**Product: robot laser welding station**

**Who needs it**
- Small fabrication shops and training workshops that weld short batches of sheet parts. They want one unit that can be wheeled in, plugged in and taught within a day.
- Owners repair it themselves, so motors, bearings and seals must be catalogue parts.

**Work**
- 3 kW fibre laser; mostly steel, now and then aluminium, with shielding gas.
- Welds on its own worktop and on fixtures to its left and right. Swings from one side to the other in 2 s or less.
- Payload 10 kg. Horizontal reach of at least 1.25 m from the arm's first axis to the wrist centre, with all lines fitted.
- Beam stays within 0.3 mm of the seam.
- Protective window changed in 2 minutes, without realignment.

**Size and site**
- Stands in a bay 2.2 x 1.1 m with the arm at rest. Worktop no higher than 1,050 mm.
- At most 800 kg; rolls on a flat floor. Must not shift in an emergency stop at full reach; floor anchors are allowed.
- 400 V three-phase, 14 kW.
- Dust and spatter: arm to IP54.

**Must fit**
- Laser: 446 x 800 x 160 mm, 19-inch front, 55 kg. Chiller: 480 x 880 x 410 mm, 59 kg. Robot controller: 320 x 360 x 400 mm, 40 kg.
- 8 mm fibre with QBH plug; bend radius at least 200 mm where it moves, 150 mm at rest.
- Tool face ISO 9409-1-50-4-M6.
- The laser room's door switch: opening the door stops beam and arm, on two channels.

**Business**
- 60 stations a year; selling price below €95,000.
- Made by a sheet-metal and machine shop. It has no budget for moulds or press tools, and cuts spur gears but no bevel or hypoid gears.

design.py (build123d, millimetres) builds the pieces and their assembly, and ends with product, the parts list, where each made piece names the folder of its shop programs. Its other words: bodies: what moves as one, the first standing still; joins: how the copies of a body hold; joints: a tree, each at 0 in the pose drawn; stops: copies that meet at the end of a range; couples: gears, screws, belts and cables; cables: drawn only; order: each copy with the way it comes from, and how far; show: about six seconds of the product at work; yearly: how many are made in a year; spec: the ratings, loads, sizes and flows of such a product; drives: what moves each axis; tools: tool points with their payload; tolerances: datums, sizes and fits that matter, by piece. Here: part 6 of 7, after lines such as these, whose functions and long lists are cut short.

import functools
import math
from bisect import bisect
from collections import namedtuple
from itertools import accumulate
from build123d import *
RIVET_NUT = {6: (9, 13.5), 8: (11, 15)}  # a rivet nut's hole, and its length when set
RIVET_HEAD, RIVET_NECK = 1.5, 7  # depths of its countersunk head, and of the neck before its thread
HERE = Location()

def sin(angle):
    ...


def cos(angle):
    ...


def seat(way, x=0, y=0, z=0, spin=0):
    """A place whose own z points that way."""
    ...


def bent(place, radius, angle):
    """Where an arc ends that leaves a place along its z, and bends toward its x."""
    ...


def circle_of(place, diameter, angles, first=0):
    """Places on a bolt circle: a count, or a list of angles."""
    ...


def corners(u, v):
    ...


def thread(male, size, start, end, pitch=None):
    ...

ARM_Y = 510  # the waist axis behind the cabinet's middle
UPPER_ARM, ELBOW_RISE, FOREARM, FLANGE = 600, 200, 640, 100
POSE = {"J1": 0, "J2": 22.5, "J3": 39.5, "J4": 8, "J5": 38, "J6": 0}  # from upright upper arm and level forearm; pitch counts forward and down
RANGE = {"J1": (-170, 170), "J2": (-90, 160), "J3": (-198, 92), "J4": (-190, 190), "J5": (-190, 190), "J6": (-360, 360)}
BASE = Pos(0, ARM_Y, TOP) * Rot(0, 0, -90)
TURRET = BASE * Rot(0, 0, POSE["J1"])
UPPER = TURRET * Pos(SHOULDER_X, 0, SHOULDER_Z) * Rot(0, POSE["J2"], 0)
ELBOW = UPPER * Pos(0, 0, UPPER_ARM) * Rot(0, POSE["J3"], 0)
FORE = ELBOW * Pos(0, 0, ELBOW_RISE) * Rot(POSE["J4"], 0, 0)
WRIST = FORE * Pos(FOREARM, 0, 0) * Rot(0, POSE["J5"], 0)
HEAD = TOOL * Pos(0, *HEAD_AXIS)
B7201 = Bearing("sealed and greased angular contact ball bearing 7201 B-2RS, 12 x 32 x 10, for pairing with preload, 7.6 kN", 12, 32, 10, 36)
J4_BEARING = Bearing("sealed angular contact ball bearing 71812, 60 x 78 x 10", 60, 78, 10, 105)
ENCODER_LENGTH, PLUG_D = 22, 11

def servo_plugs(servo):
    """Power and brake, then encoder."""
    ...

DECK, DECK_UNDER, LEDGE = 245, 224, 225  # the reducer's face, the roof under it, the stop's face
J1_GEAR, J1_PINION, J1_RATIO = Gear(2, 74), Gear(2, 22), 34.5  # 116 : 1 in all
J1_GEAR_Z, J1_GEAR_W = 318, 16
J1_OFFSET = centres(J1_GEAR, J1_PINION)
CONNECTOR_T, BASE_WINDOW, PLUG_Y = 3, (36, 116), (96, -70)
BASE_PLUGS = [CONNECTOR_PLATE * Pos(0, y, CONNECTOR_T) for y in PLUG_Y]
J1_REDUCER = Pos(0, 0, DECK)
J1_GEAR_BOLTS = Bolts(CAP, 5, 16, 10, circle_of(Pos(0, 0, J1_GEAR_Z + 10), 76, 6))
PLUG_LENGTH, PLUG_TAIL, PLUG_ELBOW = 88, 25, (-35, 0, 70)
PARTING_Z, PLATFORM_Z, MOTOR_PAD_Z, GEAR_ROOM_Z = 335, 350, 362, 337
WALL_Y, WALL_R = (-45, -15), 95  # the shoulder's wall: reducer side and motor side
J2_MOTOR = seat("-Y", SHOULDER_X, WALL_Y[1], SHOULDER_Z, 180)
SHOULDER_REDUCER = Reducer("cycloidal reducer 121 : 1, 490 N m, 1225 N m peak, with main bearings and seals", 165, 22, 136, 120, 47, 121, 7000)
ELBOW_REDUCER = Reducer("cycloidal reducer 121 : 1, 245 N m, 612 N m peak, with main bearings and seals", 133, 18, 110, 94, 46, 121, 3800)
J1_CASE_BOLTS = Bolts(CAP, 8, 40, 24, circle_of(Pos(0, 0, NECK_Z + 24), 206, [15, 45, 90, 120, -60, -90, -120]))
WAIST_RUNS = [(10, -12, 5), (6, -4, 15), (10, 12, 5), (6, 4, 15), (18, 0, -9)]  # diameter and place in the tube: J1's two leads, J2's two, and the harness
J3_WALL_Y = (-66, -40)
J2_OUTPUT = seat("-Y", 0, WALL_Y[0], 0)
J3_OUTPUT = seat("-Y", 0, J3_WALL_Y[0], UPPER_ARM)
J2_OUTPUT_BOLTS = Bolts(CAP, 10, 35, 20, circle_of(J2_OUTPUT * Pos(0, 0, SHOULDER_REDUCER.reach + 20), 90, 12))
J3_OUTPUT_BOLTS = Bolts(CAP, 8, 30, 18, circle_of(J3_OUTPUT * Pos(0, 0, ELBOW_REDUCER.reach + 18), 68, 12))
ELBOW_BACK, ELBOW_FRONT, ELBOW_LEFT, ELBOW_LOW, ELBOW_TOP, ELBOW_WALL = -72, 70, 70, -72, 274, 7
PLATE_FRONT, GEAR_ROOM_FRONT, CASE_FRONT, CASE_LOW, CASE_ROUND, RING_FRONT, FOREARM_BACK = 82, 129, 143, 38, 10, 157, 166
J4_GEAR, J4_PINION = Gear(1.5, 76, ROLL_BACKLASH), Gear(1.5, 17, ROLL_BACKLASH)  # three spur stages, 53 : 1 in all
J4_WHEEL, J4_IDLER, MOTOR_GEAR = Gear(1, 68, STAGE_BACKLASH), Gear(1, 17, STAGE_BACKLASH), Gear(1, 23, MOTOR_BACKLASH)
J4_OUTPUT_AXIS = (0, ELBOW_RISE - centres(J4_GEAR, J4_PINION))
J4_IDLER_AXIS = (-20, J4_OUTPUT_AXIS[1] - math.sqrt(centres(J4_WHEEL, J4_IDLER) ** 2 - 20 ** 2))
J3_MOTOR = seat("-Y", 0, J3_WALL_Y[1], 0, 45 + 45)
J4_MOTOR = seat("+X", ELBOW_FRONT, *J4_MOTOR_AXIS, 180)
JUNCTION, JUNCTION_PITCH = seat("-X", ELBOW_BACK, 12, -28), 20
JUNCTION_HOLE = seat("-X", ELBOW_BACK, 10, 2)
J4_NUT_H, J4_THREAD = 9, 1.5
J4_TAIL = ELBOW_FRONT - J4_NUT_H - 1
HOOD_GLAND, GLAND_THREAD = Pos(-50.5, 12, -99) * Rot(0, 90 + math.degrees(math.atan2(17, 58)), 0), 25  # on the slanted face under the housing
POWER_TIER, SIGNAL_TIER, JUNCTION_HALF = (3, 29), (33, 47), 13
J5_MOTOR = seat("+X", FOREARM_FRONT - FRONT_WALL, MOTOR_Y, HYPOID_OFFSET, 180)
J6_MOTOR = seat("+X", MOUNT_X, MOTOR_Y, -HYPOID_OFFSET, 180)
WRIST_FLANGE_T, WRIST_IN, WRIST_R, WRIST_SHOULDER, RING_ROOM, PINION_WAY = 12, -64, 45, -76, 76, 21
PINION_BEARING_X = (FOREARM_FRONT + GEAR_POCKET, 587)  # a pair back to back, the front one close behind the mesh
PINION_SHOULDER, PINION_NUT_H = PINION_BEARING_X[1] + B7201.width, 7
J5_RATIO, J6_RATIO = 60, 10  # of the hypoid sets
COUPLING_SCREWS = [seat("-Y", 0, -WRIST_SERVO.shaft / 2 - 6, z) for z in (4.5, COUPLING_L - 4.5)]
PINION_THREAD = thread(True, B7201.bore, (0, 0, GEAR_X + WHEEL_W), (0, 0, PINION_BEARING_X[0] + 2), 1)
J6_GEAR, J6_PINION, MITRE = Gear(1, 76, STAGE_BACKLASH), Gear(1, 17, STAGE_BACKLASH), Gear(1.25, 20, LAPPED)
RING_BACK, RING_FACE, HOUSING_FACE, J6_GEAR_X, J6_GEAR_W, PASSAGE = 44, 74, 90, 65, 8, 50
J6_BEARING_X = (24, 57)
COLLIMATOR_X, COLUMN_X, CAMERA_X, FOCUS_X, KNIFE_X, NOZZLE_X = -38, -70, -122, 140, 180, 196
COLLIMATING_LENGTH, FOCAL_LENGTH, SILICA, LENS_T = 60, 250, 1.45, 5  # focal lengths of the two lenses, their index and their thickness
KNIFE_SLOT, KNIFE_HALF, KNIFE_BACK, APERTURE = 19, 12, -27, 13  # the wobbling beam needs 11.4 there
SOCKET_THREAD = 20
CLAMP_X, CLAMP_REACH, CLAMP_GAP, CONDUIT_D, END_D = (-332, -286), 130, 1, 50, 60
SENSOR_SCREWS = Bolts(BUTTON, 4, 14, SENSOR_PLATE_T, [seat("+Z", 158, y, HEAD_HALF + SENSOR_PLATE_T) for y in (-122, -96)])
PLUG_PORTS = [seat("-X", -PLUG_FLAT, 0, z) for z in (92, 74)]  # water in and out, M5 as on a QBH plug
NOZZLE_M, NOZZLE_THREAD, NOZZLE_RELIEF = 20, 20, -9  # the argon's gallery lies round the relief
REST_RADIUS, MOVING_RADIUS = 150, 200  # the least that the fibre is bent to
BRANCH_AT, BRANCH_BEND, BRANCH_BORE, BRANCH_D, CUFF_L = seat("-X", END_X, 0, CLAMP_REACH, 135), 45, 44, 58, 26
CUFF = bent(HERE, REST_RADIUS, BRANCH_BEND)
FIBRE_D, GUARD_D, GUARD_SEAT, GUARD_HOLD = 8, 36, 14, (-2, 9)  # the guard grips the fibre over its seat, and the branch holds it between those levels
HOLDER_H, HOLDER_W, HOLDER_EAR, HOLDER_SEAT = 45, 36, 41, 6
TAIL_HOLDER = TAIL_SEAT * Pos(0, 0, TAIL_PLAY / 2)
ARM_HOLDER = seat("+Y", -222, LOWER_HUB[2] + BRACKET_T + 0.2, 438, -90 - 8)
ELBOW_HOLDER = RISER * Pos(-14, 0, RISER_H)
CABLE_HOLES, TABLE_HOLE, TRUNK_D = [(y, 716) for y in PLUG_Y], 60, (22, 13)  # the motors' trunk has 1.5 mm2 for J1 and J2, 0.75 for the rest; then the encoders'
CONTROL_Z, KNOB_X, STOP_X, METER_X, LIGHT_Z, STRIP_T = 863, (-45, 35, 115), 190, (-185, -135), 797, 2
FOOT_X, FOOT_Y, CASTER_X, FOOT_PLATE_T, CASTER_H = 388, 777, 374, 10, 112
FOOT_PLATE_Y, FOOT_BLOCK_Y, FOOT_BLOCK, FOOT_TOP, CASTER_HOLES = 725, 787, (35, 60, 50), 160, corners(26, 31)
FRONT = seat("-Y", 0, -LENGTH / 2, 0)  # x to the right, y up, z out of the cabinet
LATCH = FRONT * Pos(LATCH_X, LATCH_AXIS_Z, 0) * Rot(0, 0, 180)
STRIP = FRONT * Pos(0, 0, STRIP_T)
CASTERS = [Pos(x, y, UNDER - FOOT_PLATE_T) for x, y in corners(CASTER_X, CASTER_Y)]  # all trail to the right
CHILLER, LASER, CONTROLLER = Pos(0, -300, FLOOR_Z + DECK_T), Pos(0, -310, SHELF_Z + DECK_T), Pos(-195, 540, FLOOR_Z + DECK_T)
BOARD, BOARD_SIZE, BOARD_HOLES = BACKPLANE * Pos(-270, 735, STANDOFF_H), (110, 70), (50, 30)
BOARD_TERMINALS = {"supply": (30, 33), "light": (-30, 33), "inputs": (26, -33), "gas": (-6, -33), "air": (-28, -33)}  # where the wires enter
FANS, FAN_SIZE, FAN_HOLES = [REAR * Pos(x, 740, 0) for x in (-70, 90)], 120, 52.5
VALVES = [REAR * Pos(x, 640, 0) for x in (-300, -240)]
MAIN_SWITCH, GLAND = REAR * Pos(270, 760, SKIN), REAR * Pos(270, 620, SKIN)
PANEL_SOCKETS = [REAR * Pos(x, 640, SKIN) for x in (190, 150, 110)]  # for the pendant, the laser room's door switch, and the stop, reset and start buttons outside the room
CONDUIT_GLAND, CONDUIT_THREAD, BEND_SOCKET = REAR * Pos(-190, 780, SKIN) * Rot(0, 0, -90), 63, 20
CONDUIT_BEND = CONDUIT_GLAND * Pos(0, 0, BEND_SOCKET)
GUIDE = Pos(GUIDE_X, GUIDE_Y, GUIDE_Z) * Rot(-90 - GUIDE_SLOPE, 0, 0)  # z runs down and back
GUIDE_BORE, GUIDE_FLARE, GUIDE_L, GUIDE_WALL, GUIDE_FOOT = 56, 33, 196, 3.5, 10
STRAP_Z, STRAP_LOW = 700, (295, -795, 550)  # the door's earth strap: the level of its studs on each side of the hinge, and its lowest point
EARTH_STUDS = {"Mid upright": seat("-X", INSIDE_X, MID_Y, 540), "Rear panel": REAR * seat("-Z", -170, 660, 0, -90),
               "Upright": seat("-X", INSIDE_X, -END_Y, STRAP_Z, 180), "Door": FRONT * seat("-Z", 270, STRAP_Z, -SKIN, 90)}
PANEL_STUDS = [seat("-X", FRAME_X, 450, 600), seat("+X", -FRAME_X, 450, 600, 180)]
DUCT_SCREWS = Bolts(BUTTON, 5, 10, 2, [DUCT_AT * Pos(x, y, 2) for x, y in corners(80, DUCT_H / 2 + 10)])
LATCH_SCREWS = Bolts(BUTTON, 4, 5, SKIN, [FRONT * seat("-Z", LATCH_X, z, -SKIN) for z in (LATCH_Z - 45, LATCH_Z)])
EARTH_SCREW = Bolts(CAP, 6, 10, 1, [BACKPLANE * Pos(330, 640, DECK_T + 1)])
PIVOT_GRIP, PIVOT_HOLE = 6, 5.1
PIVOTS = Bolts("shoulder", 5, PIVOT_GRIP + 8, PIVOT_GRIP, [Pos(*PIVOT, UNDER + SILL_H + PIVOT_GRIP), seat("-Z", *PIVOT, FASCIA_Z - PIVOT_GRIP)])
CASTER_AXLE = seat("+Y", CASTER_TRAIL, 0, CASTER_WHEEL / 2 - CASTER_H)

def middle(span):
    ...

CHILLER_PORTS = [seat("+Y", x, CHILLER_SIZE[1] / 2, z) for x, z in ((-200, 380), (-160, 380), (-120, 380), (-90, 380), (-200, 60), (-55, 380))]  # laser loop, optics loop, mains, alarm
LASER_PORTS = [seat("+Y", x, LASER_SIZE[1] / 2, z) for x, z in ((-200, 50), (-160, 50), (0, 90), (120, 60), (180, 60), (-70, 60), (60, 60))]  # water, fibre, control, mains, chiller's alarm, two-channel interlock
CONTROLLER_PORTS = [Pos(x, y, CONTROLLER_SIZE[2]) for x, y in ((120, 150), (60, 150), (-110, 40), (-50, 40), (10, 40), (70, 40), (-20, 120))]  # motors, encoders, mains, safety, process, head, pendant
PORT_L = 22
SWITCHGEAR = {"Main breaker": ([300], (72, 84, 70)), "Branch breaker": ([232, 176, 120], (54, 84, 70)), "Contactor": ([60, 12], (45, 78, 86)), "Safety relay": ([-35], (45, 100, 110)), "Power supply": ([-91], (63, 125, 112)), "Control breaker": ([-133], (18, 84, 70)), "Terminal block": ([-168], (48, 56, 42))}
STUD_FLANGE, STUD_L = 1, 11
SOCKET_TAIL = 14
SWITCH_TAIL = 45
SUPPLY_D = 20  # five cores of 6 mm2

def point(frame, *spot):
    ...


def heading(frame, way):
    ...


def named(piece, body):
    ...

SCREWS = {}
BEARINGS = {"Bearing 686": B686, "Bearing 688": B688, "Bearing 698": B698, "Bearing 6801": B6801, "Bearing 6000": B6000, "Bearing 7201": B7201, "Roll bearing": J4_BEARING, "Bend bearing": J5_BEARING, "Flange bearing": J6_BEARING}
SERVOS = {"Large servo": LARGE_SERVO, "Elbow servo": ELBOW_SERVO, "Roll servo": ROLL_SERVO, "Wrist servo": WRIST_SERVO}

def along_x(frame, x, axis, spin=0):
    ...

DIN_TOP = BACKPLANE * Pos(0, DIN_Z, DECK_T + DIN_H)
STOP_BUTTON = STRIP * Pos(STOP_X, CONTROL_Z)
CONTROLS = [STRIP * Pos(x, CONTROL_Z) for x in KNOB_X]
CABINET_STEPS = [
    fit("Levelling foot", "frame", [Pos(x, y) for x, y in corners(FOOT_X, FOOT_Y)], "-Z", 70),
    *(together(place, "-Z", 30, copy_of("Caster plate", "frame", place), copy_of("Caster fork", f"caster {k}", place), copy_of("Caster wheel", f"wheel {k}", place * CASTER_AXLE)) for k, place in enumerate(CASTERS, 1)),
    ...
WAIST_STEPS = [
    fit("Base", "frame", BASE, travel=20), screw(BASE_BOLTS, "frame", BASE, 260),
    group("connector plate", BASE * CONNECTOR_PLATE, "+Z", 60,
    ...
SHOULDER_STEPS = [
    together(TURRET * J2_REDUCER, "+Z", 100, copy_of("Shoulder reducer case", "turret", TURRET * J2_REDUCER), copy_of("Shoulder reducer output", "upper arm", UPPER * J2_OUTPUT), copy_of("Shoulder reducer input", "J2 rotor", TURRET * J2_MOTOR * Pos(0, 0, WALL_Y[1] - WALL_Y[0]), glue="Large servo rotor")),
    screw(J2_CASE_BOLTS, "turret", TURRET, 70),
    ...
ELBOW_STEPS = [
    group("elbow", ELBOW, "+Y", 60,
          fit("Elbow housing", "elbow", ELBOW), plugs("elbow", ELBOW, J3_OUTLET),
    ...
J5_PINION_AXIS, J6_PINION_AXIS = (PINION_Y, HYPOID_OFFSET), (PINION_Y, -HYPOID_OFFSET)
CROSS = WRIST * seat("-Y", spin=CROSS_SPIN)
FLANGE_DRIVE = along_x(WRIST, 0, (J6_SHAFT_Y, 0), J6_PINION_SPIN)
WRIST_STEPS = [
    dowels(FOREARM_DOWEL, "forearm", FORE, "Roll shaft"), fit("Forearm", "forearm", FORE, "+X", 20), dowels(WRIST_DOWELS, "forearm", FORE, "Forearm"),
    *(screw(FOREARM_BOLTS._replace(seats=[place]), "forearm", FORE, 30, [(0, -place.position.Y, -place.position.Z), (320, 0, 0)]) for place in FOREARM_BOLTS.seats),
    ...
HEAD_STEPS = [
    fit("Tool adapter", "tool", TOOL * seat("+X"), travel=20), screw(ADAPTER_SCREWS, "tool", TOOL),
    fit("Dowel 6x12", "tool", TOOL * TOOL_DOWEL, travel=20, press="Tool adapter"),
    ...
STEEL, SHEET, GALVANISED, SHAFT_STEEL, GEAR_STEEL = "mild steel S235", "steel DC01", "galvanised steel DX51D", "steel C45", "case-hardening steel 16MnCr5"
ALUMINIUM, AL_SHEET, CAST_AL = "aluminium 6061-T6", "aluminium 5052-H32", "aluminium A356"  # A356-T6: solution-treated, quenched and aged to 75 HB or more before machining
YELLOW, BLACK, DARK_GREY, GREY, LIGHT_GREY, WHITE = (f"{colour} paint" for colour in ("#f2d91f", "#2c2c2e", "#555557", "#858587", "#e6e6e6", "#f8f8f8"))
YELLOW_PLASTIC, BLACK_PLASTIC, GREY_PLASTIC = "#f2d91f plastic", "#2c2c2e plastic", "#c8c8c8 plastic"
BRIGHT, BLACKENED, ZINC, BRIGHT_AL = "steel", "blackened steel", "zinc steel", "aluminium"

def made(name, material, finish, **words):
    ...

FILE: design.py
def bought(name, finish=None, material=None, grams=None, **words):
    return {key: value for key, value in {"bought": name, "finish": finish, "material": material, "grams": grams, **words}.items() if value}


PIECES = {
    "Bottom rail": made("Bottom rail", STEEL, DARK_GREY),
    "Top rail": made("Top rail", STEEL, DARK_GREY),
    "Floor rail": made("Floor rail", STEEL, DARK_GREY),
    "Rear rail": made("Rear rail", STEEL, DARK_GREY),
    "Cross rail": made("Cross rail", STEEL, DARK_GREY),
    "Upright": made("Upright", STEEL, DARK_GREY),
    "Mid upright": made("Mid upright", STEEL, DARK_GREY),
    "Shelf rail": made("Shelf rail", STEEL, DARK_GREY),
    "Sill": made("Sill", STEEL, DARK_GREY),
    "Arm pad": made("Arm pad", STEEL, DARK_GREY),
    "Keeper": made("Keeper", STEEL, DARK_GREY),
    "Foot plate": made("Foot plate", STEEL, WHITE),
    "Foot block": made("Foot block", STEEL, DARK_GREY, threads=[thread(False, 20, (0, FOOT_Y - FOOT_BLOCK_Y, -FOOT_BLOCK[2] / 2), (0, FOOT_Y - FOOT_BLOCK_Y, FOOT_BLOCK[2] / 2))]),
    "Corner post": made("Corner post", SHEET, GREY),
    "Fascia": made("Fascia", SHEET, DARK_GREY),
    "Control strip": made("Control strip", AL_SHEET, WHITE),
    "Door": made("Door", SHEET, LIGHT_GREY),
    "Side panel": made("Side panel", SHEET, LIGHT_GREY),
    "Rear panel": made("Rear panel", SHEET, LIGHT_GREY),
    "Floor": made("Floor", GALVANISED, ZINC),
    "Shelf": made("Shelf", GALVANISED, ZINC),
    "Backplane": made("Backplane", GALVANISED, ZINC),
    "Table top": made("Table top", STEEL, "#c4c4c2 paint"),
    "Conduit guide": made("Conduit guide", "PA12", BLACK_PLASTIC),
    "Process board": made("Process board", "FR4", "green plastic"),
    "Base": made("Base", "cast iron", BLACK),
    "Base guard": made("Base guard", "ASA", BLACK_PLASTIC),
    "Waist stop": made("Waist stop", STEEL, BLACK),
    "Connector plate": made("Connector plate", STEEL, BLACK),
    "Centre gear": made("Centre gear", GEAR_STEEL, BRIGHT),
    "Waist pinion": made("Waist pinion", GEAR_STEEL, BRIGHT),
    "Turret": made("Turret", "ductile iron", YELLOW),
    "Cable tube": made("Cable tube", SHAFT_STEEL, BLACKENED),
    "Stop bush": made("Stop bush", SHAFT_STEEL, BLACKENED),
    "Shoulder cover": made("Shoulder cover", "ASA", YELLOW_PLASTIC),
    "Upper arm": made("Upper arm", CAST_AL, YELLOW),
    "Arm bracket": made("Arm bracket", STEEL, BLACK),
    "Elbow housing": made("Elbow housing", CAST_AL, YELLOW),
    "Elbow hatch": made("Elbow hatch", ALUMINIUM, YELLOW),
    "Gear plate": made("Gear plate", ALUMINIUM, YELLOW),
    "Gear case": made("Gear case", ALUMINIUM, YELLOW),
    "Seal ring": made("Seal ring", ALUMINIUM, BLACK),
    "Roll shaft": made("Roll shaft", SHAFT_STEEL, BLACKENED, threads=[thread(True, J4_BEARING.bore, (0, 0, J4_TAIL), (0, 0, ELBOW_FRONT - 0.65), J4_THREAD)]),
    "Roll gear": made("Roll gear", GEAR_STEEL, BRIGHT),
    "Output pinion": made("Output pinion", GEAR_STEEL, BRIGHT),
    "Idler pinion": made("Idler pinion", GEAR_STEEL, BRIGHT),

    "Roll wheel": made("Roll wheel", GEAR_STEEL, BRIGHT),
    "Small gear": made("Small gear", GEAR_STEEL, BRIGHT),
    "Flange pinion": made("Flange pinion", GEAR_STEEL, BRIGHT),
    "Flange gear": made("Flange gear", GEAR_STEEL, BRIGHT),
    "Roll spacer": made("Roll spacer", SHAFT_STEEL, BRIGHT),
    "Cross shaft": made("Cross shaft", SHAFT_STEEL, BRIGHT),
    "Drive shaft": made("Drive shaft", SHAFT_STEEL, BRIGHT),
    "Elbow cap": made("Elbow cap", "PA12", "#4a4a4c paint"),
    "Junction hood": made("Junction hood", "PA12", YELLOW),
    "Holder riser": made("Holder riser", ALUMINIUM, BLACK),
    "Holder saddle": made("Holder saddle", "PA12", BLACK_PLASTIC),
    "Holder cap": made("Holder cap", "PA12", BLACK_PLASTIC),
    "Forearm": made("Forearm", CAST_AL, YELLOW),
    "Forearm hatch": made("Forearm hatch", AL_SHEET, YELLOW),
    "Motor mount": made("Motor mount", ALUMINIUM, BRIGHT_AL),
    "Wrist arm": made("Wrist arm", ALUMINIUM, BLACK),
    "Wrist body": made("Wrist body", ALUMINIUM, BLACK),
    "Flange housing": made("Flange housing", ALUMINIUM, BLACK),
    "Head bracket": made("Head bracket", ALUMINIUM, BLACK),
    "Bearing retainer": made("Bearing retainer", SHAFT_STEEL, BLACKENED),
    "Wrist cover": made("Wrist cover", AL_SHEET, BLACK),
    "Boss cap": made("Boss cap", ALUMINIUM, BLACK),
    "Seal sleeve": made("Seal sleeve", "bearing steel 100Cr6", BRIGHT),
    "Pinion retainer": made("Pinion retainer", STEEL, BLACKENED),
    "Pinion spacer": made("Pinion spacer", SHAFT_STEEL, BRIGHT),
    "Flange spacer": made("Flange spacer", SHAFT_STEEL, BRIGHT),
    "Tool flange": made("Tool flange", SHAFT_STEEL, BRIGHT),
    "Tool adapter": made("Tool adapter", SHAFT_STEEL, BRIGHT),
    "Mirror housing": made("Mirror housing", ALUMINIUM, BRIGHT_AL),
    "Collimator": made("Collimator", ALUMINIUM, BRIGHT_AL),
    "Camera column": made("Camera column", ALUMINIUM, BRIGHT_AL),
    "Focus block": made("Focus block", ALUMINIUM, BRIGHT_AL),
    "Sensor plate": made("Sensor plate", ALUMINIUM, BRIGHT_AL),
    "Clamp arm": made("Clamp arm", ALUMINIUM, BRIGHT_AL),
    "Stem cap": made("Stem cap", ALUMINIUM, BRIGHT_AL),
    "Ring cap": made("Ring cap", ALUMINIUM, BRIGHT_AL),
    "Conduit end": made("Conduit end", ALUMINIUM, BRIGHT_AL),
    "Fibre branch": made("Fibre branch", "PA12", BLACK_PLASTIC),
    "Camera housing": made("Camera housing", ALUMINIUM, BRIGHT_AL),
    "Air knife": made("Air knife", ALUMINIUM, BRIGHT_AL, threads=[thread(False, NOZZLE_M, (KNIFE_X + NOZZLE_RELIEF, 0, 0), (FOCUS_X + KNIFE_SLOT, 0, 0))]),
    "Nozzle": made("Nozzle", "copper", "copper", threads=[thread(True, NOZZLE_M, (0, 0, NOZZLE_RELIEF), (0, 0, -NOZZLE_THREAD))]),
    "Glass drawer": made("Glass drawer", ALUMINIUM, BRIGHT_AL),
    "Stem": made("Stem", ALUMINIUM, BLACK),
    "Levelling foot": bought("levelling foot M20 x 140, base 80 with anchor hole, 20 kN", ZINC, STEEL, 900, threads=[thread(True, 20, (0, 0, 34), (0, 0, FOOT_TOP))]),
    "Caster plate": bought("swivel castor 75 with brake, 250 kg", ZINC, STEEL, 180),
    "Caster fork": bought("swivel castor 75 with brake, 250 kg", ZINC, STEEL, 300),
    "Caster wheel": bought("swivel castor 75 with brake, 250 kg", BLACK_PLASTIC, "PA6", 140),
    "Chiller": bought("rack chiller 230 V 2.3 kW, two circuits, for a 3 kW fibre laser", LIGHT_GREY, STEEL, 59000, threads=DUCT_SCREWS.threads(CHILLER)),
    "Laser": bought("fibre laser source 3 kW, 400 V 9 kW, 19 inch rack, QBH fibre, two-channel safety interlock", DARK_GREY, STEEL, 55000),
    "Controller": bought("robot controller 400 V 2 kW, six servo amplifiers, brake outputs and safe torque off", LIGHT_GREY, STEEL, 40000),
    "Duct": bought("galvanised duct transition 250 x 320 to 360 x 320, flanged", ZINC, GALVANISED, 4600),
    "Duct seal": bought("self-adhesive foam gasket 360 x 320, 10 x 6", "black rubber", "foam", 10),
    "Floor filter": bought("air filter mat G2 in a frame of magnet strip, 88 x 356", BLACK_PLASTIC, "foam", 50),
    "Rear filter": bought("air filter mat G2 in a frame of magnet strip, 326 x 356", BLACK_PLASTIC, "foam", 110),
    "Door filter": bought("air filter mat G2 in a frame of magnet strip, 556 x 170", BLACK_PLASTIC, "foam", 110),
    "Conduit bush": bought("conduit gland M63 x 1.5", BLACK_PLASTIC, "PA6", 70, threads=[thread(True, CONDUIT_THREAD, (0, 0, 0), (0, 0, -12), 1.5)]),
    "Conduit bend": bought("swept conduit bend 63, 90 degrees on a radius of 200, with a socket M63 x 1.5", GREY_PLASTIC, "PVC", 340, threads=[thread(False, CONDUIT_THREAD, (0, 0, -BEND_SOCKET), (0, 0, -6), 1.5)]),
    "Power grommet": bought("slit rubber grommet 60 for a 22 mm cable", "black rubber", "rubber NBR", 55),
    "Table grommet": bought("slit rubber plug 60 for a 13 mm cable", "black rubber", "rubber EPDM", 55),
    "Rivet nut M6": bought("blind rivet nut M6, countersunk head, wall 1.5 to 4.5", ZINC, STEEL, 3, threads=[thread(False, 6, (0, 0, -RIVET_NECK), (0, 0, -RIVET_NUT[6][1]))]),
    "Rivet nut M8": bought("blind rivet nut M8, countersunk head, wall 1.5 to 4.5", ZINC, STEEL, 5, threads=[thread(False, 8, (0, 0, -RIVET_NECK), (0, 0, -RIVET_NUT[8][1]))]),
    "Earth stud": bought("flanged weld stud M6 x 10 for earthing", BRIGHT, STEEL, 3, threads=[thread(True, 6, (0, 0, STUD_FLANGE), (0, 0, STUD_L))]),
    "Flange nut": bought("serrated flange nut M6, DIN 6923", ZINC, STEEL, 3, threads=[thread(False, 6, (0, 0, 0), (0, 0, 6))]),
    "Panel socket": bought("keyed panel socket M19 x 1, 15 pins, 24 V 2 A", "chrome", "zinc", 20, threads=[thread(True, 19, (0, 0, 0), (0, 0, -SOCKET_TAIL), 1)]),
    "DIN rail": bought("top-hat rail EN 60715 TH35 x 7.5", ZINC, STEEL, 180),
    "Main breaker": bought("residual current circuit breaker, type B, 4 pole 400 V 40 A", GREY_PLASTIC, "PA6", 450),
    "Control breaker": bought("circuit breaker 1 pole 230 V 6 A", GREY_PLASTIC, "PA6", 120),
    "Branch breaker": bought("circuit breaker 3 pole 400 V 20 A", GREY_PLASTIC, "PA6", 350),
    "Contactor": bought("contactor 3 pole 400 V 32 A with a mirror contact, coil 24 V", GREY_PLASTIC, "PA6", 480),
    "Safety relay": bought("configurable safety relay 24 V, PL e, 20 safe inputs, 4 two-channel outputs", GREY_PLASTIC, "PA6", 260),
    "Power supply": bought("DIN rail power supply 230 V to 24 V 10 A", GREY_PLASTIC, "PA6", 900),
    "Terminal block": bought("set of DIN rail terminals 6 mm2", GREY_PLASTIC, "PA6", 120),
    "Earth lug": bought("ring terminal M6, 6 mm2", "brass", "copper", 4),
    "Standoff": bought("STANDOFF M3x10"),
    "Selector": bought("selector switch 22 mm, 24 V 3 A", "chrome", "zinc", 60, threads=[thread(True, 22, (0, 0, 0), (0, 0, -16), 1)]),
    "Stop button body": bought("emergency stop button 22 mm, two break contacts, 24 V 3 A", "chrome", "zinc", 60, threads=[thread(True, 22, (0, 0, 0), (0, 0, -16), 1)]),
    "Stop button head": bought("emergency stop button 22 mm, two break contacts, 24 V 3 A", "#e0242a plastic", "PA6", 15),
    "Switch nut": bought("panel nut M22 x 1", ZINC, STEEL, 8, threads=[thread(False, 22, (0, 0, 0), (0, 0, 4), 1)]),
    "Meter": bought("panel meter 45 x 30, 24 V", GREY_PLASTIC, "ABS", 25),
    "Light bar": bought("status light bar 350, LED 24 V 5 W", "white plastic", "PC", 45, threads=[*(thread(False, 3, (x, 0, 0), (x, 0, 7)) for x in (-160, 160))]),
    "Door seal": bought("self-adhesive foam strip 10 x 6", "black rubber", "foam", 4),
    "Pivot washer": bought("PTFE washer 6.2 x 12 x 2", "white plastic", "PTFE", 0.4),
    "Pivot screw": bought("shoulder screw 6 x 6, M5", BLACKENED, STEEL, 5, threads=[thread(True, 5, (0, 0, -PIVOT_GRIP), (0, 0, -PIVOTS.length))]),
    "Latch plate": bought("flush cabinet latch with handle, 120 x 30", "#4a4a4c paint", "zinc", 70, threads=[*LATCH_SCREWS.threads(LATCH)]),
    "Latch handle": bought("flush cabinet latch with handle, 120 x 30", "#4a4a4c paint", "zinc", 90, threads=[thread(False, 5, (0, 0, -34), (0, 0, -22))]),
    "Latch cam": bought("lock cam 50", ZINC, STEEL, 25),
    "Lock cam": bought("lock cam 60", ZINC, STEEL, 30),
    "Lock barrel": bought("cam lock 19 x 21", "chrome", "zinc", 45, threads=[thread(True, 19, (0, 0, 0), (0, 0, -21.5), 1), thread(False, 5, (0, 0, -24.5), (0, 0, -14))]),
    "Lock nut": bought("panel nut M19 x 1", ZINC, STEEL, 7, threads=[thread(False, 19, (0, 0, 0), (0, 0, 4), 1)]),
    "Fan": bought("fan 120 x 38, 230 V 20 W", BLACK_PLASTIC, "aluminium A380", 520, threads=[*(thread(False, 4, (x, y, 0), (x, y, -12)) for x, y in corners(FAN_HOLES, FAN_HOLES))]),
    "Gas valve": bought("solenoid valve 24 V 5 W, 10 bar", "brass", "brass C360", 260, threads=[*(thread(False, 4, (0, y, 0), (0, y, -10)) for y in (-16, 16))]),
    "Main switch": bought("main switch 3 pole 400 V 40 A, front mounting", "#e0242a plastic", "PA6", 270, threads=[*(thread(False, 4, (x, y, 0), (x, y, 8)) for x, y in corners(36, 36))]),
    "Gland": bought("cable gland M32 x 1.5", GREY_PLASTIC, "PA6", 25, threads=[thread(True, 32, (0, 0, 0), (0, 0, -12), 1.5)]),
    "Gland nut": bought("gland nut M32 x 1.5", GREY_PLASTIC, "PA6", 5, threads=[thread(False, 32, (0, 0, 0), (0, 0, 6), 1.5)]),
    "Hood gland": bought("cable gland M25 x 1.5", BLACK_PLASTIC, "PA6", 16, threads=[thread(True, GLAND_THREAD, (0, 0, 0), (0, 0, -12), 1.5)]),
    "Hood gland nut": bought("gland nut M25 x 1.5", BLACK_PLASTIC, "PA6", 3, threads=[thread(False, GLAND_THREAD, (0, 0, 0), (0, 0, 6), 1.5)]),
    "Base socket": bought("circular connector size 24 with its keyed plug, 600 V 25 A", BLACK, ALUMINIUM, 220),
    "Battery box": bought("battery box with four AA cells and a fuse, 6 V, for the encoders", BLACK_PLASTIC, "ABS", 150),
    "Buffer sleeve": bought("polyurethane sleeve 19.5 x 26 x 18", "black rubber", "rubber", 5),
    "Elbow buffer": bought("polyurethane sleeve 17.5 x 24 x 12", "black rubber", "rubber", 3),
    "Stop spacer": bought("steel spacer 13 x 20 x 4", BLACKENED, STEEL, 6),
    "Cable bush": bought("slit rubber cable bush 42, five holes", "black rubber", "rubber NBR", 15),
    "Waist seal": bought("shaft seal 48 x 60 x 7", "black rubber", "rubber NBR", 12),
    "Grease nipple": bought("grease nipple DIN 71412 A M6", ZINC, STEEL, 3, threads=[thread(True, 6, (0, 0, 0), (0, 0, -5.5))]),
    "Waist reducer shaft": bought("hollow cycloidal reducer 34.5 : 1, 490 N m, 1225 N m peak, with main bearings and seals", BRIGHT, STEEL, 6800),
    "Waist reducer case": bought("hollow cycloidal reducer 34.5 : 1, 490 N m, 1225 N m peak, with main bearings and seals", BLACK, STEEL, 6600, threads=[*J1_CASE_BOLTS.threads(J1_REDUCER)]),
    "Waist reducer input": bought("hollow cycloidal reducer 34.5 : 1, 490 N m, 1225 N m peak, with main bearings and seals", BRIGHT, STEEL, 1000, threads=[*J1_GEAR_BOLTS.threads(J1_REDUCER)]),
    "Shoulder reducer case": bought(SHOULDER_REDUCER.name, BLACK, STEEL, 2200),
    "Shoulder reducer output": bought(SHOULDER_REDUCER.name, BRIGHT, STEEL, 4500, threads=[*J2_OUTPUT_BOLTS.threads(J2_OUTPUT)]),
    "Shoulder reducer input": bought(SHOULDER_REDUCER.name, BRIGHT, STEEL, 300),
    "Elbow reducer case": bought(ELBOW_REDUCER.name, BLACK, STEEL, 1100),
    "Elbow reducer output": bought(ELBOW_REDUCER.name, BRIGHT, STEEL, 2550, threads=[*J3_OUTPUT_BOLTS.threads(J3_OUTPUT)]),
    "Elbow reducer input": bought(ELBOW_REDUCER.name, BRIGHT, STEEL, 150),
    "Harness clip": bought("P-clip 20, rubber lined", BLACKENED, STEEL, 18),
    "Swivel sleeve": bought("steel spacer 8.4 x 12 x 5.4", ZINC, STEEL, 3),
    "Washer M8": bought("ISO7089 M8"),
    "Lock nut M8": bought("ISO7040 M8"),
    "Weld nut M5": bought("square weld nut M5, DIN 928", DARK_GREY, STEEL, 2, threads=[thread(False, 5, (0, 0, 0), (0, 0, 4.2))]),
    "Tapping screw": bought("TAPPING 4.8x25", BLACKENED),
    "Junction": bought("connector block of four keyed power plugs, 630 V 10 A, and four encoder plugs behind an earthed barrier", GREY_PLASTIC, "PA6", 140),
    "Dowel 4x12": bought("ISO2338 4x12"),
    "Dowel 5x20": bought("ISO2338 5x20"),
    "Dowel 6x12": bought("ISO2338 6x12"),
    "Key 4x4x8 on 12": bought("parallel key DIN 6885 A 4 x 4 x 8", BRIGHT, STEEL, 1),
    "Key 4x4x8 on 11": bought("parallel key 4 x 4 x 8, DIN 6885 A", BRIGHT, STEEL, 1),
    "Key 6x4x20": bought("parallel key 6 x 4 x 20, low form", BRIGHT, STEEL, 3),
    "Shaft seal": bought("shaft seal 65 x 80 x 8", "black rubber", "rubber NBR", 20),
    "Bend seal": bought("shaft seal 50 x 58 x 4", "black rubber", "rubber NBR", 5),
    "Flange seal": bought("shaft seal 55 x 63 x 6", "black rubber", "rubber NBR", 8),
    "Tool seal": bought("shaft seal 75 x 85 x 5", "black rubber", "rubber NBR", 10),
    "Pinion seal": bought("shaft seal 17 x 25 x 4", "black rubber", "rubber FKM", 2),
    "Roll nut": bought("precision lock nut M60 x 1.5", BLACKENED, STEEL, 95, threads=[thread(False, J4_BEARING.bore, (0, 0, 0), (0, 0, J4_NUT_H), J4_THREAD)]),
    "Set screw M6x6": bought("ISO4026 M6x6"),
    "Set screw M6x8": bought("ISO4026 M6x8"),
    "Set screw M8x8": bought("ISO4026 M8x8"),
    "Clinch nut M6": bought("CLINCH M6"),
    "Clinch nut M4": bought("CLINCH M4"),
    "Holder sleeve": bought("steel spacer 8.4 x 12 x 6", ZINC, STEEL, 3),
    "Tail sleeve": bought("steel spacer 8.4 x 12 x 6.4", ZINC, STEEL, 3),
    "Coupling": bought("beam coupling 24 x 25, bores 11, 4 N m", BRIGHT_AL, ALUMINIUM, 22, threads=[*(thread(False, 4, point(hole, 0, 0, 0.3), point(hole, 0, 0, -6)) for hole in COUPLING_SCREWS)]),
    "Set screw M4x12": bought("ISO4026 M4x12"),
    "Set screw M4x6": bought("ISO4026 M4x6"),
    "Mitre gear": bought("mitre gear module 1.25, 20 teeth, hardened, lapped in pairs, D bore 8", BLACKENED, STEEL, 15),
    "Flange O-ring": bought("O-ring 95 x 1.5", "black rubber", "rubber NBR", 0.7),
    "O-ring 26": bought("ORING 26x1.5"),
    "O-ring 20": bought("ORING 20x1.5"),
    "O-ring 18": bought("ORING 18x1.5"),
    "Pinion collar": bought("ground steel spacer 12.1 x 17 x 57", BRIGHT, STEEL, 50),
    "Pinion nut": bought("precision lock nut M12 x 1", BLACKENED, STEEL, 11, threads=[thread(False, B7201.bore, (0, 0, 0), (0, 0, PINION_NUT_H), 1)]),
    "Pinion shim": bought("shim ring 26 x 31.8 x 0.3", BRIGHT, STEEL, 0.6),
    "Ring shim": bought("shim ring 45.1 x 52 x 0.3", BRIGHT, STEEL, 1.2),
    "Flange shim": bought("shim ring 80 x 85.8 x 0.3", BRIGHT, STEEL, 1.8),
    "Cross shim": bought("shim ring 13.5 x 15.9 x 0.3", BRIGHT, STEEL, 0.1),
    "Mitre shim": bought("shim ring 8.1 x 10.5 x 0.3", BRIGHT, STEEL, 0.1),
    "End washer": bought("large washer ISO 7093 M4", ZINC, STEEL, 0.8),
    "Mitre collar": bought("ground steel spacer 8.1 x 11 x 6.8", BRIGHT, STEEL, 2),
    "Bend hypoid ring": bought("hypoid reducer set 60 : 1, lapped pinion and ring, 50 N m peak", BRIGHT, STEEL, 180),
    "Bend hypoid pinion": bought("hypoid reducer set 60 : 1, lapped pinion and ring, 50 N m peak", BRIGHT, STEEL, 100, threads=[PINION_THREAD]),
    "Flange hypoid ring": bought("hypoid reducer set 10 : 1, lapped pinion and ring, 15 N m peak", BRIGHT, STEEL, 130),
    "Flange hypoid pinion": bought("hypoid reducer set 10 : 1, lapped pinion and ring, 15 N m peak", BRIGHT, STEEL, 110, threads=[PINION_THREAD]),
    "Large washer": bought("large washer ISO 7094 M6", ZINC, STEEL, 5),
    "Fitting": bought("push-in fitting M6 for 6 mm tube", "chrome", "brass C360", 6, threads=[thread(True, 6, (0, 0, 0), (0, 0, -5))]),
    "Fitting M5": bought("push-in fitting M5 for 6 mm tube", "chrome", "brass C360", 6, threads=[thread(True, 5, (0, 0, 0), (0, 0, -5))]),
    "Front wobble motor": bought("galvanometer with mirror and driver, 24 V 10 W", BRIGHT_AL, ALUMINIUM, 150),
    "Front wobble mirror": bought("galvanometer with mirror and driver, 24 V 10 W", "clear", "glass", 3),
    "Front wobble window": bought("galvanometer with mirror and driver, 24 V 10 W", BLACK_PLASTIC, "PC", 2),
    "Side wobble motor": bought("flat galvanometer with dichroic mirror, 24 V 10 W", BRIGHT_AL, ALUMINIUM, 70),
    "Side wobble mirror": bought("flat galvanometer with dichroic mirror, 24 V 10 W", "clear", "glass", 3),
    "Collimating lens cell": bought(f"collimating lens f = {COLLIMATING_LENGTH}, fused silica coated for 1070 nm, 3 kW, in its cell 30 x 12", "clear", "glass", 12),
    "Focusing lens cell": bought(f"focusing lens f = {FOCAL_LENGTH}, fused silica coated for 1070 nm, 3 kW, in its cell 30 x 12", "clear", "glass", 12),
    "Gas lens": bought("gas lens insert 13 x 27 x 12, with three screens", BRIGHT, "stainless steel 304", 4),
    "Fibre guard": bought("slit rubber bend guard 36, gripping an 8 mm cable", "black rubber", "rubber EPDM", 22),
    "Spring pin": bought("spring pin ISO 8752, 6 x 36", BLACKENED, "spring steel", 5),
    "Cover glass": bought("protective window 22 x 3", "clear", "glass", 2.5),
    "Fibre socket": bought("QBH fibre receiver with the water-cooled fibre plug", BLACK, STEEL, 120, threads=[thread(True, 20, (0, 0, 0), (0, 0, -SOCKET_THREAD))]),
    "Fibre plug": bought("QBH fibre receiver with the water-cooled fibre plug", "chrome", "stainless steel 304", 230, threads=[thread(False, 5, point(port, 0, 0, 0), point(port, 0, 0, -6)) for port in PLUG_PORTS]),
    "Camera": bought("weld camera 24 V 2 W", BLACK, ALUMINIUM, 25),
    "Seam sensor": bought("laser seam tracking sensor 24 V 8 W", "#e4e4e6 paint", ALUMINIUM, 650, threads=[*SENSOR_SCREWS.threads()]),
    **SCREWS,
}
for label, unit in BEARINGS.items():
    for ring, share in (("outer", 0.6), ("inner", 0.4)):
        PIECES[f"{label} {ring}"] = bought(unit.name, BRIGHT, "bearing steel 100Cr6", round(share * unit.grams, 1))
for label, unit in SERVOS.items():
    flange_threads = [thread(False, unit.screw, point(hole, 0, 0, 0), point(hole, 0, 0, -unit.flange)) for hole in circle_of(HERE, unit.circle, 4, 45) if unit.tapped]
    PIECES[f"{label} stator"] = bought(unit.name, BLACK, STEEL, round(0.55 * unit.grams), threads=flange_threads)
    PIECES[f"{label} brake"] = bought(unit.name, BLACK, STEEL, round(0.2 * unit.grams))
    PIECES[f"{label} encoder"] = bought(unit.name, "#c8281e plastic", "PA6", round(0.05 * unit.grams))
    PIECES[f"{label} rotor"] = bought(unit.name, BRIGHT, STEEL, round(0.2 * unit.grams))


def hinge(name, on, moves, place, **words):
    """About the place's z."""
    return {"name": name, "type": "hinge", "on": on, "moves": moves, "at": point(place, 0, 0, 0), "axis": heading(place, "+Z"), **words}


def shaft(body, on, place):
    return hinge(body, on, body, place)


def axis(name, on, moves, place):
    return hinge(name, on, moves, place, range=[end - POSE[name] for end in RANGE[name]])


DOOR_SWING, STOP_STROKE = 117.5, 5
JOINTS = [
    axis("J1", "frame", "turret", TURRET * J1_REDUCER), axis("J2", "turret", "upper arm", UPPER * seat("+Y", 0, WALL_Y[0], 0)), axis("J3", "upper arm", "elbow", ELBOW * seat("+Y", 0, J3_WALL_Y[0], 0)),
    axis("J4", "elbow", "forearm", FORE * seat("+X", CASE_FRONT)), axis("J5", "forearm", "wrist", WRIST * seat("+Y", 0, WRIST_IN, 0)), axis("J6", "wrist", "tool", WRIST * seat("+X", RING_FACE)),
    shaft("J1 input", "turret", TURRET * Pos(0, 0, J1_GEAR_Z)), shaft("J1 rotor", "turret", TURRET * Pos(-J1_OFFSET, 0, MOTOR_PAD_Z)),
    shaft("J2 rotor", "turret", TURRET * J2_MOTOR), shaft("J3 rotor", "elbow", ELBOW * J3_MOTOR),
    shaft("J4 output", "elbow", along_x(ELBOW, PLATE_FRONT, J4_OUTPUT_AXIS)), shaft("J4 idler", "elbow", along_x(ELBOW, PLATE_FRONT, J4_IDLER_AXIS)), shaft("J4 rotor", "elbow", ELBOW * J4_MOTOR),
    shaft("J5 pinion", "forearm", along_x(FORE, PINION_BEARING_X[0], J5_PINION_AXIS)), shaft("J5 rotor", "forearm", FORE * J5_MOTOR),
    shaft("flange pinion", "wrist", FLANGE_DRIVE * Pos(0, 0, J6_BEARING_X[0])), shaft("cross shaft", "wrist", CROSS * Pos(0, 0, -WRIST_IN)),
    shaft("J6 pinion", "forearm", along_x(FORE, PINION_BEARING_X[0], J6_PINION_AXIS)), shaft("J6 rotor", "forearm", FORE * J6_MOTOR),
    hinge("swivel", "upper arm", "swivel", UPPER * ARM_HOLDER), hinge("tail swivel", "turret", "tail swivel", TURRET * TAIL_HOLDER),
    hinge("door", "frame", "door", PIVOTS.seats[0], range=[0, DOOR_SWING], after={"latch": 90}, holds_by="hand"),
    hinge("latch", "door", "latch", LATCH, holds_by=["Latch cam-1", "Keeper-5"]),
    {**hinge("stop button", "frame", "stop button", STOP_BUTTON * seat("-Z"), range=[0, STOP_STROKE], holds_by=["Stop button head-1", "Stop button body-1"]), "type": "slide"},
    *(hinge(f"caster {k}", "frame", f"caster {k}", place * Pos(0, 0, -9)) for k, place in enumerate(CASTERS, 1)),
    *(hinge(f"wheel {k}", f"caster {k}", f"wheel {k}", place * CASTER_AXLE) for k, place in enumerate(CASTERS, 1)),
]
STOPS = [{"joint": "door", "at": 0, "between": ["Door-1", "Door seal-1"]}, {"joint": "door", "at": DOOR_SWING, "between": ["Door-1", "Corner post-1"]},
         *({"joint": "stop button", "at": end, "between": ["Stop button head-1", "Stop button body-1"]} for end in (0, STOP_STROKE))]


def couple(follows, drive, ratio, follower, driver, **words):
    return {"follows": follows, "drive": drive, "ratio": ratio, "between": [named(follower, follows), driver if driver[-1].isdigit() else named(driver, drive)], **words}


def spur(gear, mate):
    return -gear.teeth / mate.teeth


COUPLES = [
    couple("J1 input", "J1", -J1_RATIO, "Waist reducer input", "Waist reducer shaft-1", unit=True),
    couple("J1 rotor", "J1 input", spur(J1_GEAR, J1_PINION), "Waist pinion", "Centre gear"),
    couple("J2 rotor", "J2", -SHOULDER_REDUCER.ratio, "Shoulder reducer input", "Shoulder reducer output-1", unit=True),
    couple("J3 rotor", "J3", ELBOW_REDUCER.ratio, "Elbow reducer input", "Elbow reducer output-1", unit=True),
    couple("J4 output", "J4", spur(J4_GEAR, J4_PINION), "Output pinion", "Roll gear-1"),
    couple("J4 idler", "J4 output", spur(J4_WHEEL, J4_IDLER), "Idler pinion", "Roll wheel"),
    couple("J4 rotor", "J4 idler", spur(J4_WHEEL, MOTOR_GEAR), "Small gear", "Roll wheel"),
    couple("J5 pinion", "J5", J5_RATIO, "Bend hypoid pinion", "Bend hypoid ring-1", unit=True),
    couple("J5 rotor", "J5 pinion", -1, "Small gear", "Small gear"),
    couple("flange pinion", "J6", spur(J6_GEAR, J6_PINION), "Flange pinion", "Flange gear-1"),
    couple("cross shaft", "flange pinion", -1, "Mitre gear", "Mitre gear"),
    couple("J6 pinion", "cross shaft", J6_RATIO, "Flange hypoid pinion", "Flange hypoid ring", unit=True),
    couple("J6 rotor", "J6 pinion", -1, "Small gear", "Small gear"),
]


def drive(joint, motor, stator, rated, peak, speed, **words):
    return {"joint": joint, "by": [f"{motor} stator-{stator}", named(f"{motor} rotor", f"{joint} rotor")], "rated": rated, "peak": peak, "speed": speed, "brake": True, **words}


# The wrist's ratings are what its teeth, keys and bearings bear; the motors could give more, and the amplifiers are limited to suit.
DRIVES = [drive("J1", "Large servo", 1, 490, 1225, 230), drive("J2", "Large servo", 2, 490, 1225, 225), drive("J3", "Elbow servo", 1, 230, 610, 230),
          drive("J4", "Roll servo", 1, 60, 140, 430), drive("J5", "Wrist servo", 1, 25, 50, 430), drive("J6", "Wrist servo", 2, 14, 24, 630, **{"with": "J5"})]


def along(body, frame, *spots):
    """Points of a cable on one body. A fourth value is its heading there, an axis or a vector."""
    return [(body, point(frame, *spot[:3]), heading(frame, spot[3]) if len(spot) > 3 else None) for spot in spots]


def leave(body, place, z=0, lead=0):
    """A cable's start on a plug or terminal that points along the place's z."""
    return along(body, place, (0, 0, z, "+Z"), *([(0, 0, z + lead, "+Z")] if lead else []))


def enter(body, place, z=0, lead=0):
    return along(body, place, *([(0, 0, z + lead, "-Z")] if lead else []), (0, 0, z, "-Z"))


def cable(diameter, *runs, finish="black rubber"):
    stops = sum(runs, [])
    spots = [Vector(spot) for _, spot, _ in stops]
    chords = [(b - a).normalized() for a, b in zip(spots, spots[1:])]
    ways = [[round(v, 4) for v in (a + b).normalized()] for a, b in zip(chords[:1] + chords, chords + chords[-1:])]
    return {"d": diameter, "finish": finish, "through": [[body, spot, given or way] for (body, spot, given), way in zip(stops, ways)]}


def cabinet(*spots):
    return along("frame", HERE, *spots)


def terminal(name, side, k=0, shift=0):
    """The upper (1) or lower (-1) terminals of a unit on the DIN rail."""
    spots, (_, height, depth) = SWITCHGEAR[name]
    return DIN_TOP * seat("+Y" if side > 0 else "-Y", spots[k] + shift, side * height / 2, 0.45 * depth)


def jumper(diameter, start, end, rise):
    """A loop between two terminals on the same side of the rail."""
    crest = Pos((start.position + end.position) / 2 + Vector(heading(start, (0, 0, rise))))
    return cable(diameter, leave("frame", start), along("frame", crest, (0, 0, 0)), enter("frame", end))


def unit_port(unit, port):
    return unit * port * Pos(0, 0, PORT_L)


def under_backplane(x):
    return cabinet((x, 345, 585, "-Y"))


def over_backplane(x, way="-Y"):
    return cabinet((x, 341, 838, way))


LASER_IN, LASER_OUT, LASER_FIBRE, LASER_CONTROL, LASER_MAINS, LASER_ALARM, LASER_INTERLOCK = (unit_port(LASER, port) for port in LASER_PORTS)
COLD, WARM, OPTICS_COLD, OPTICS_WARM, CHILLER_MAINS, CHILLER_ALARM = (unit_port(CHILLER, port) for port in CHILLER_PORTS)
MOTOR_TRUNK, SIGNAL_TRUNK, CONTROLLER_MAINS, SAFETY_PORT, PROCESS_PORT, HEAD_PORT, PENDANT_PORT = (unit_port(CONTROLLER, port) for port in CONTROLLER_PORTS)
BOARD_PLUGS = {name: BOARD * seat("+Y" if y > 0 else "-Y", x, y, 6) for name, (x, y) in BOARD_TERMINALS.items()}
CONDUIT_FOOT = seat("-Y", CONDUIT_GLAND.position.X, 740, CONDUIT_GLAND.position.Z)
BLUE, EARTH = "#2c62c8 plastic", "#6aa82c plastic"


def into_conduit(x, y):
    return enter("frame", CONDUIT_FOOT * Pos(x, y), -5)


def to_front(diameter, start, x, end):
    """From the rail, over the backplane and under the cross rails to the fascia."""
    return cable(diameter, leave("frame", start), over_backplane(x), cabinet((x, -640, 830, "-Y")), enter("frame", end))


def lug_end(stud):
    return stud * seat("+X", 24, 0, STUD_FLANGE + 3) * Rot(0, -30, 0)


def from_lug(body, stud):
    return leave(body, lug_end(stud))


MAIN_EARTH = enter("frame", EARTH_SCREW.seats[0] * seat("+X", 24, 0, 2) * Rot(0, -30, 0))

EARTH_LEADS = [
    cable(5, leave("frame", MAIN_SWITCH * seat("-Z", 20, -20, -70)), MAIN_EARTH, finish=EARTH),
    cable(4, from_lug("frame", PANEL_STUDS[1]), cabinet((-385, 420, 660)), MAIN_EARTH, finish=EARTH),
    cable(4, from_lug("frame", PANEL_STUDS[0]), cabinet((340, 440, 665), (210, 390, 655)), enter("frame", terminal("Terminal block", -1, shift=-20)), finish=EARTH),
    cable(4, from_lug("frame", EARTH_STUDS["Mid upright"]), cabinet((300, 345, 595), (190, 375, 640)), enter("frame", terminal("Terminal block", -1, shift=-14)), finish=EARTH),
    cable(4, from_lug("frame", EARTH_STUDS["Rear panel"]), cabinet((140, 700, 720), (150, 500, 815)), enter("frame", terminal("Terminal block", 1, shift=-20)), finish=EARTH),
    # The door's strap, of fine strands, hangs in a loop across the hinge; the welded frame carries its earth on.
    cable(4, from_lug("door", EARTH_STUDS["Door"]), along("door", HERE, STRAP_LOW), enter("frame", lug_end(EARTH_STUDS["Upright"])), finish=EARTH),
]

POWER_CABLES = [
    cable(SUPPLY_D, along("frame", GLAND, (0, 0, 45, "-Z"), (0, 0, -70, "-Z"), (0, 64, -134, "+Y")), enter("frame", MAIN_SWITCH * seat("-Z", 0, -12, -70))),
    cable(12, leave("frame", MAIN_SWITCH * seat("-Z", 0, 16, -70)), cabinet((-290, 440, 835, "-Y")), enter("frame", terminal("Main breaker", 1))),
    *(jumper(7, terminal("Main breaker", -1, shift=-10 + 12 * k), terminal("Branch breaker", -1, k), 35 + 15 * k) for k in range(3)),
    jumper(7, terminal("Branch breaker", 1, 0), terminal("Contactor", 1, 0), 70), jumper(7, terminal("Contactor", -1, 0, 6), terminal("Contactor", -1, 1, 6), 48),
    jumper(7, terminal("Branch breaker", 1, 2), terminal("Terminal block", 1), 88), jumper(4, terminal("Terminal block", 1, shift=14), terminal("Control breaker", 1), 30),
    jumper(4, terminal("Control breaker", -1, shift=5), terminal("Power supply", -1, shift=-10), 36),
    cable(11, leave("frame", terminal("Contactor", 1, 1)), over_backplane(0), cabinet((110, 260, 800), (175, 190, 715)), enter("frame", LASER_MAINS)),
    cable(9, leave("frame", terminal("Branch breaker", 1, 1)), cabinet((-215, 450, 830), (-295, 560, 760)), enter("frame", CONTROLLER_MAINS)),
    cable(9, leave("frame", terminal("Terminal block", -1)), under_backplane(90), cabinet((-90, 270, 540), (-190, 240, 320)), enter("frame", CHILLER_MAINS)),
    *(cable(5, leave("frame", terminal("Control breaker", -1, shift=-5 * k)), cabinet((125, 430, 650), (90 - 160 * k, 720, 640)), enter("frame", fan * seat("-Y", 0, -FAN_SIZE / 2, -25))) for k, fan in enumerate(FANS)),
]

CONTROL_CABLES = [
    jumper(4, terminal("Power supply", 1, shift=15), terminal("Safety relay", 1, shift=-6), 26),
    *(jumper(3, terminal("Safety relay", -1, shift=6 - 5 * k), terminal("Contactor", -1, 1 - k, -16), 24 + 12 * k) for k in range(2)),
    *(jumper(3, terminal("Safety relay", 1, shift=18 - 5 * k), terminal("Contactor", 1, 1 - k, -16), 24 + 22 * k) for k in range(2)),  # mirror contacts
    cable(5, leave("frame", terminal("Safety relay", -1, shift=-18)), under_backplane(58), cabinet((60, 270, 680)), enter("frame", LASER_INTERLOCK)),
    cable(5, leave("frame", terminal("Safety relay", -1, shift=-7)), cabinet((-20, 470, 640), (-200, 565, 650)), enter("frame", SAFETY_PORT)),
    to_front(5, terminal("Safety relay", 1, shift=6), 22, STOP_BUTTON * seat("-Z", 0, 0, -SWITCH_TAIL)),
    *(to_front(4, terminal("Safety relay", 1, shift=2 - 4 * k), 28 + 6 * k, knob * seat("-Z", 0, 0, -SWITCH_TAIL)) for k, knob in enumerate(CONTROLS)),
    *(to_front(4, terminal("Power supply", 1, shift=4 - 7 * k), 74 + 7 * k, STRIP * seat("-Z", x, CONTROL_Z, -24)) for k, x in enumerate(METER_X)),
    cable(7, leave("frame", PENDANT_PORT), cabinet((-205, 720, 650)), enter("frame", PANEL_SOCKETS[0] * seat("-Z", 0, 0, -SOCKET_TAIL))),
    cable(4, leave("frame", terminal("Safety relay", -1, shift=-2)), cabinet((-30, 500, 650), (-140, 740, 645)), enter("frame", PANEL_SOCKETS[1] * seat("-Z", 0, 0, -SOCKET_TAIL))),
    cable(6, leave("frame", terminal("Safety relay", -1, shift=-12)), cabinet((-10, 510, 655), (-100, 740, 648)), enter("frame", PANEL_SOCKETS[2] * seat("-Z", 0, 0, -SOCKET_TAIL))),
    cable(4, leave("frame", CHILLER_ALARM), cabinet((-58, 255, 585), (-62, 300, 645, "+Z"), (-66, 240, 695)), enter("frame", LASER_ALARM)),
    cable(4, leave("frame", terminal("Power supply", 1, shift=26)), cabinet((140, 385, 845)), enter("frame", BOARD_PLUGS["supply"])),
    cable(6, leave("frame", PROCESS_PORT), cabinet((-120, 545, 660), (170, 400, 640)), enter("frame", BOARD_PLUGS["inputs"])),
    cable(6, leave("frame", PROCESS_PORT * Pos(8, 0)), cabinet((-130, 530, 655), (-10, 420, 595)), under_backplane(25), cabinet((80, 270, 680)), enter("frame", LASER_CONTROL)),
    *(cable(4, leave("frame", BOARD_PLUGS[name]), cabinet((280, 420, 660), (270, 740, 720)), enter("frame", valve * seat("+Y", 0, 60, -17))) for name, valve in zip(("air", "gas"), VALVES)),
    cable(4, leave("frame", BOARD_PLUGS["light"]), over_backplane(300), cabinet((280, -600, 830, "-Y"), (60, -770, LIGHT_Z)), enter("frame", FRONT * seat("-Z", 0, LIGHT_Z), lead=12)),
    *(cable(d, leave("frame", port), along("frame", BASE, (ARM_Y - y, x, -70, "+Z"), (ARM_Y - y, x, 10, "+Z")), enter("frame", BASE * plug * seat("-X", *PLUG_ELBOW))) for d, port, (x, y), plug in zip(TRUNK_D, (MOTOR_TRUNK, SIGNAL_TRUNK), CABLE_HOLES, BASE_PLUGS)),
]

PROCESS_LINES = [
    *(cable(19, leave("frame", source), cabinet((source.position.X, 245, source.position.Z, "+Y"), (source.position.X, 312, 634, "+Z"), (source.position.X, 245, sink.position.Z, "-Y")), enter("frame", sink), finish=BLUE) for source, sink in ((COLD, LASER_IN), (WARM, LASER_OUT))),
    *(cable(6, leave("frame", port), cabinet((x, 380, 555, "+Y"), (x + 110, 540, 610), (x + 180, 620, 735)), into_conduit(x, -10), finish=BLUE) for port, x in ((OPTICS_COLD, -12), (OPTICS_WARM, -4))),
    *(cable(6, leave("frame", valve * seat("-Z", 0, 0, -46)), cabinet((valve.position.X - 25, 640, 710, "+Z")), into_conduit(12, y), finish=BLUE) for valve, y in zip(VALVES, (5, -5))),
    cable(FIBRE_D, leave("frame", LASER_FIBRE), cabinet((44, 331, 827, (0.4, 1, 0.47))), into_conduit(0, 0), finish="#e8c020 plastic"),
    cable(9, leave("frame", HEAD_PORT), cabinet((-60, 585, 715), (110, 620, 780)), into_conduit(-6, 12)),
]


def passing(body, way, *places):
    """Points of a cable that runs along the z of each place, or against it."""
    return [stop for place in places for stop in along(body, place, (0, 0, 0, way))]


# The conduit is fast in the rear panel, and hangs behind it in a loop wider than the fibre's moving radius. J1 and the other axes lift up to 360 out of the loop through the guide, and its weight draws it back
LOOP_TOP, LOOP_Z, LOOP_RADIUS, LOOP_SKEW = bent(CONDUIT_BEND, MOVING_RADIUS, 90), 400, 220, 7
HOLDER_TILT = 5  # it slides in all three holders, and lies so far aslant in the elbow's
LOOP = seat("-Z", LOOP_TOP.position.X, LOOP_TOP.position.Y, LOOP_Z, 180 - LOOP_SKEW)
WAIST_LOOP = (passing("frame", "+Z", *(bent(CONDUIT_BEND, MOVING_RADIUS, a) for a in range(0, 91, 15)), *(bent(LOOP, LOOP_RADIUS, a) for a in range(0, 181, 30)))
              + passing("frame", "-Z", bent(GUIDE * Rot(0, 0, 110), MOVING_RADIUS, GUIDE_FLARE), GUIDE))
CONDUIT = cable(
    CONDUIT_D, along("frame", CONDUIT_FOOT, (0, 0, 0, "-Z")), WAIST_LOOP,
    along("tail swivel", TURRET * TAIL_HOLDER, (-24, 0, HOLDER_H, "+X"), (24, 0, HOLDER_H, "+X")),
    along("tail swivel", TURRET, (-191, -38, 535, (0.4, -0.35, 1))),
    along("upper arm", UPPER * ARM_HOLDER, (0, 0, HOLDER_H, "+X")), along("upper arm", UPPER, (-244, -48, 581, (-0.05, -0.24, 0.97)), (-162, -70, 780, (0.7, 0.1, 0.7))),
    along("elbow", ELBOW, (-143, -23, 256, (0.56, 0.19, 0.81))), along("elbow", ELBOW * ELBOW_HOLDER, (0, 0, HOLDER_H, (cos(HOLDER_TILT), 0, sin(HOLDER_TILT)))),
    along("tool", HEAD * BRANCH_AT * CUFF, (0, 0, CUFF_L, "-Z"), (0, 0, 1, "-Z")), finish="black plastic")


def through_waist(socket, run):
    """A loose turn in the base leaves 650 free between socket and bush: 260 degrees a metre at the end of J1's range, on torsion cable for 360."""
    (_, x, y), side, z = WAIST_RUNS[run], math.copysign(1, PLUG_Y[socket]), 30 + 9 * run + 45 * socket
    turn = along("frame", BASE, (-35, side * 110, 120), (60, side * 90, z + 20), (100, 0, z), (50, -side * 55, z), (x, y - side * 12, z + 55))
    return leave("frame", BASE * BASE_PLUGS[socket] * seat("-Z", 0, 0, -PLUG_TAIL)) + turn + along("turret", TURRET, (x, y, DECK_UNDER - 5, "+Z"), (x, y, PLATFORM_Z + 6, "+Z"))


def plug_of(motor, place, k):
    return place * servo_plugs(motor)[k]


def side_entry(body, motor, place, k, way):
    """Into the elbow of a motor's plug."""
    return along(body, plug_of(motor, place, k), (0, 0, -PLUG_D / 2, way))


def from_junction(joint, k):
    """The power (0) or encoder (1) lead of J3 to J6, from its plug into the housing."""
    aside, tier = 4.5 - joint, (POWER_TIER, SIGNAL_TIER)[k]
    return leave("elbow", ELBOW * JUNCTION * seat("+X", JUNCTION_HALF, aside * JUNCTION_PITCH, middle(tier))) + along("elbow", ELBOW * JUNCTION_HOLE, (8 * k - 4, 6 * aside, 0, "-Z"))


def through_roll(y, z):
    return along("elbow", ELBOW, (-52, y - 10, 30), (-42, y - 28, 80), (-10, y - 16, 160), (50, y, ELBOW_RISE + z, "+X")) + along("forearm", FORE, (FOREARM_BACK, y, z, "+X"))
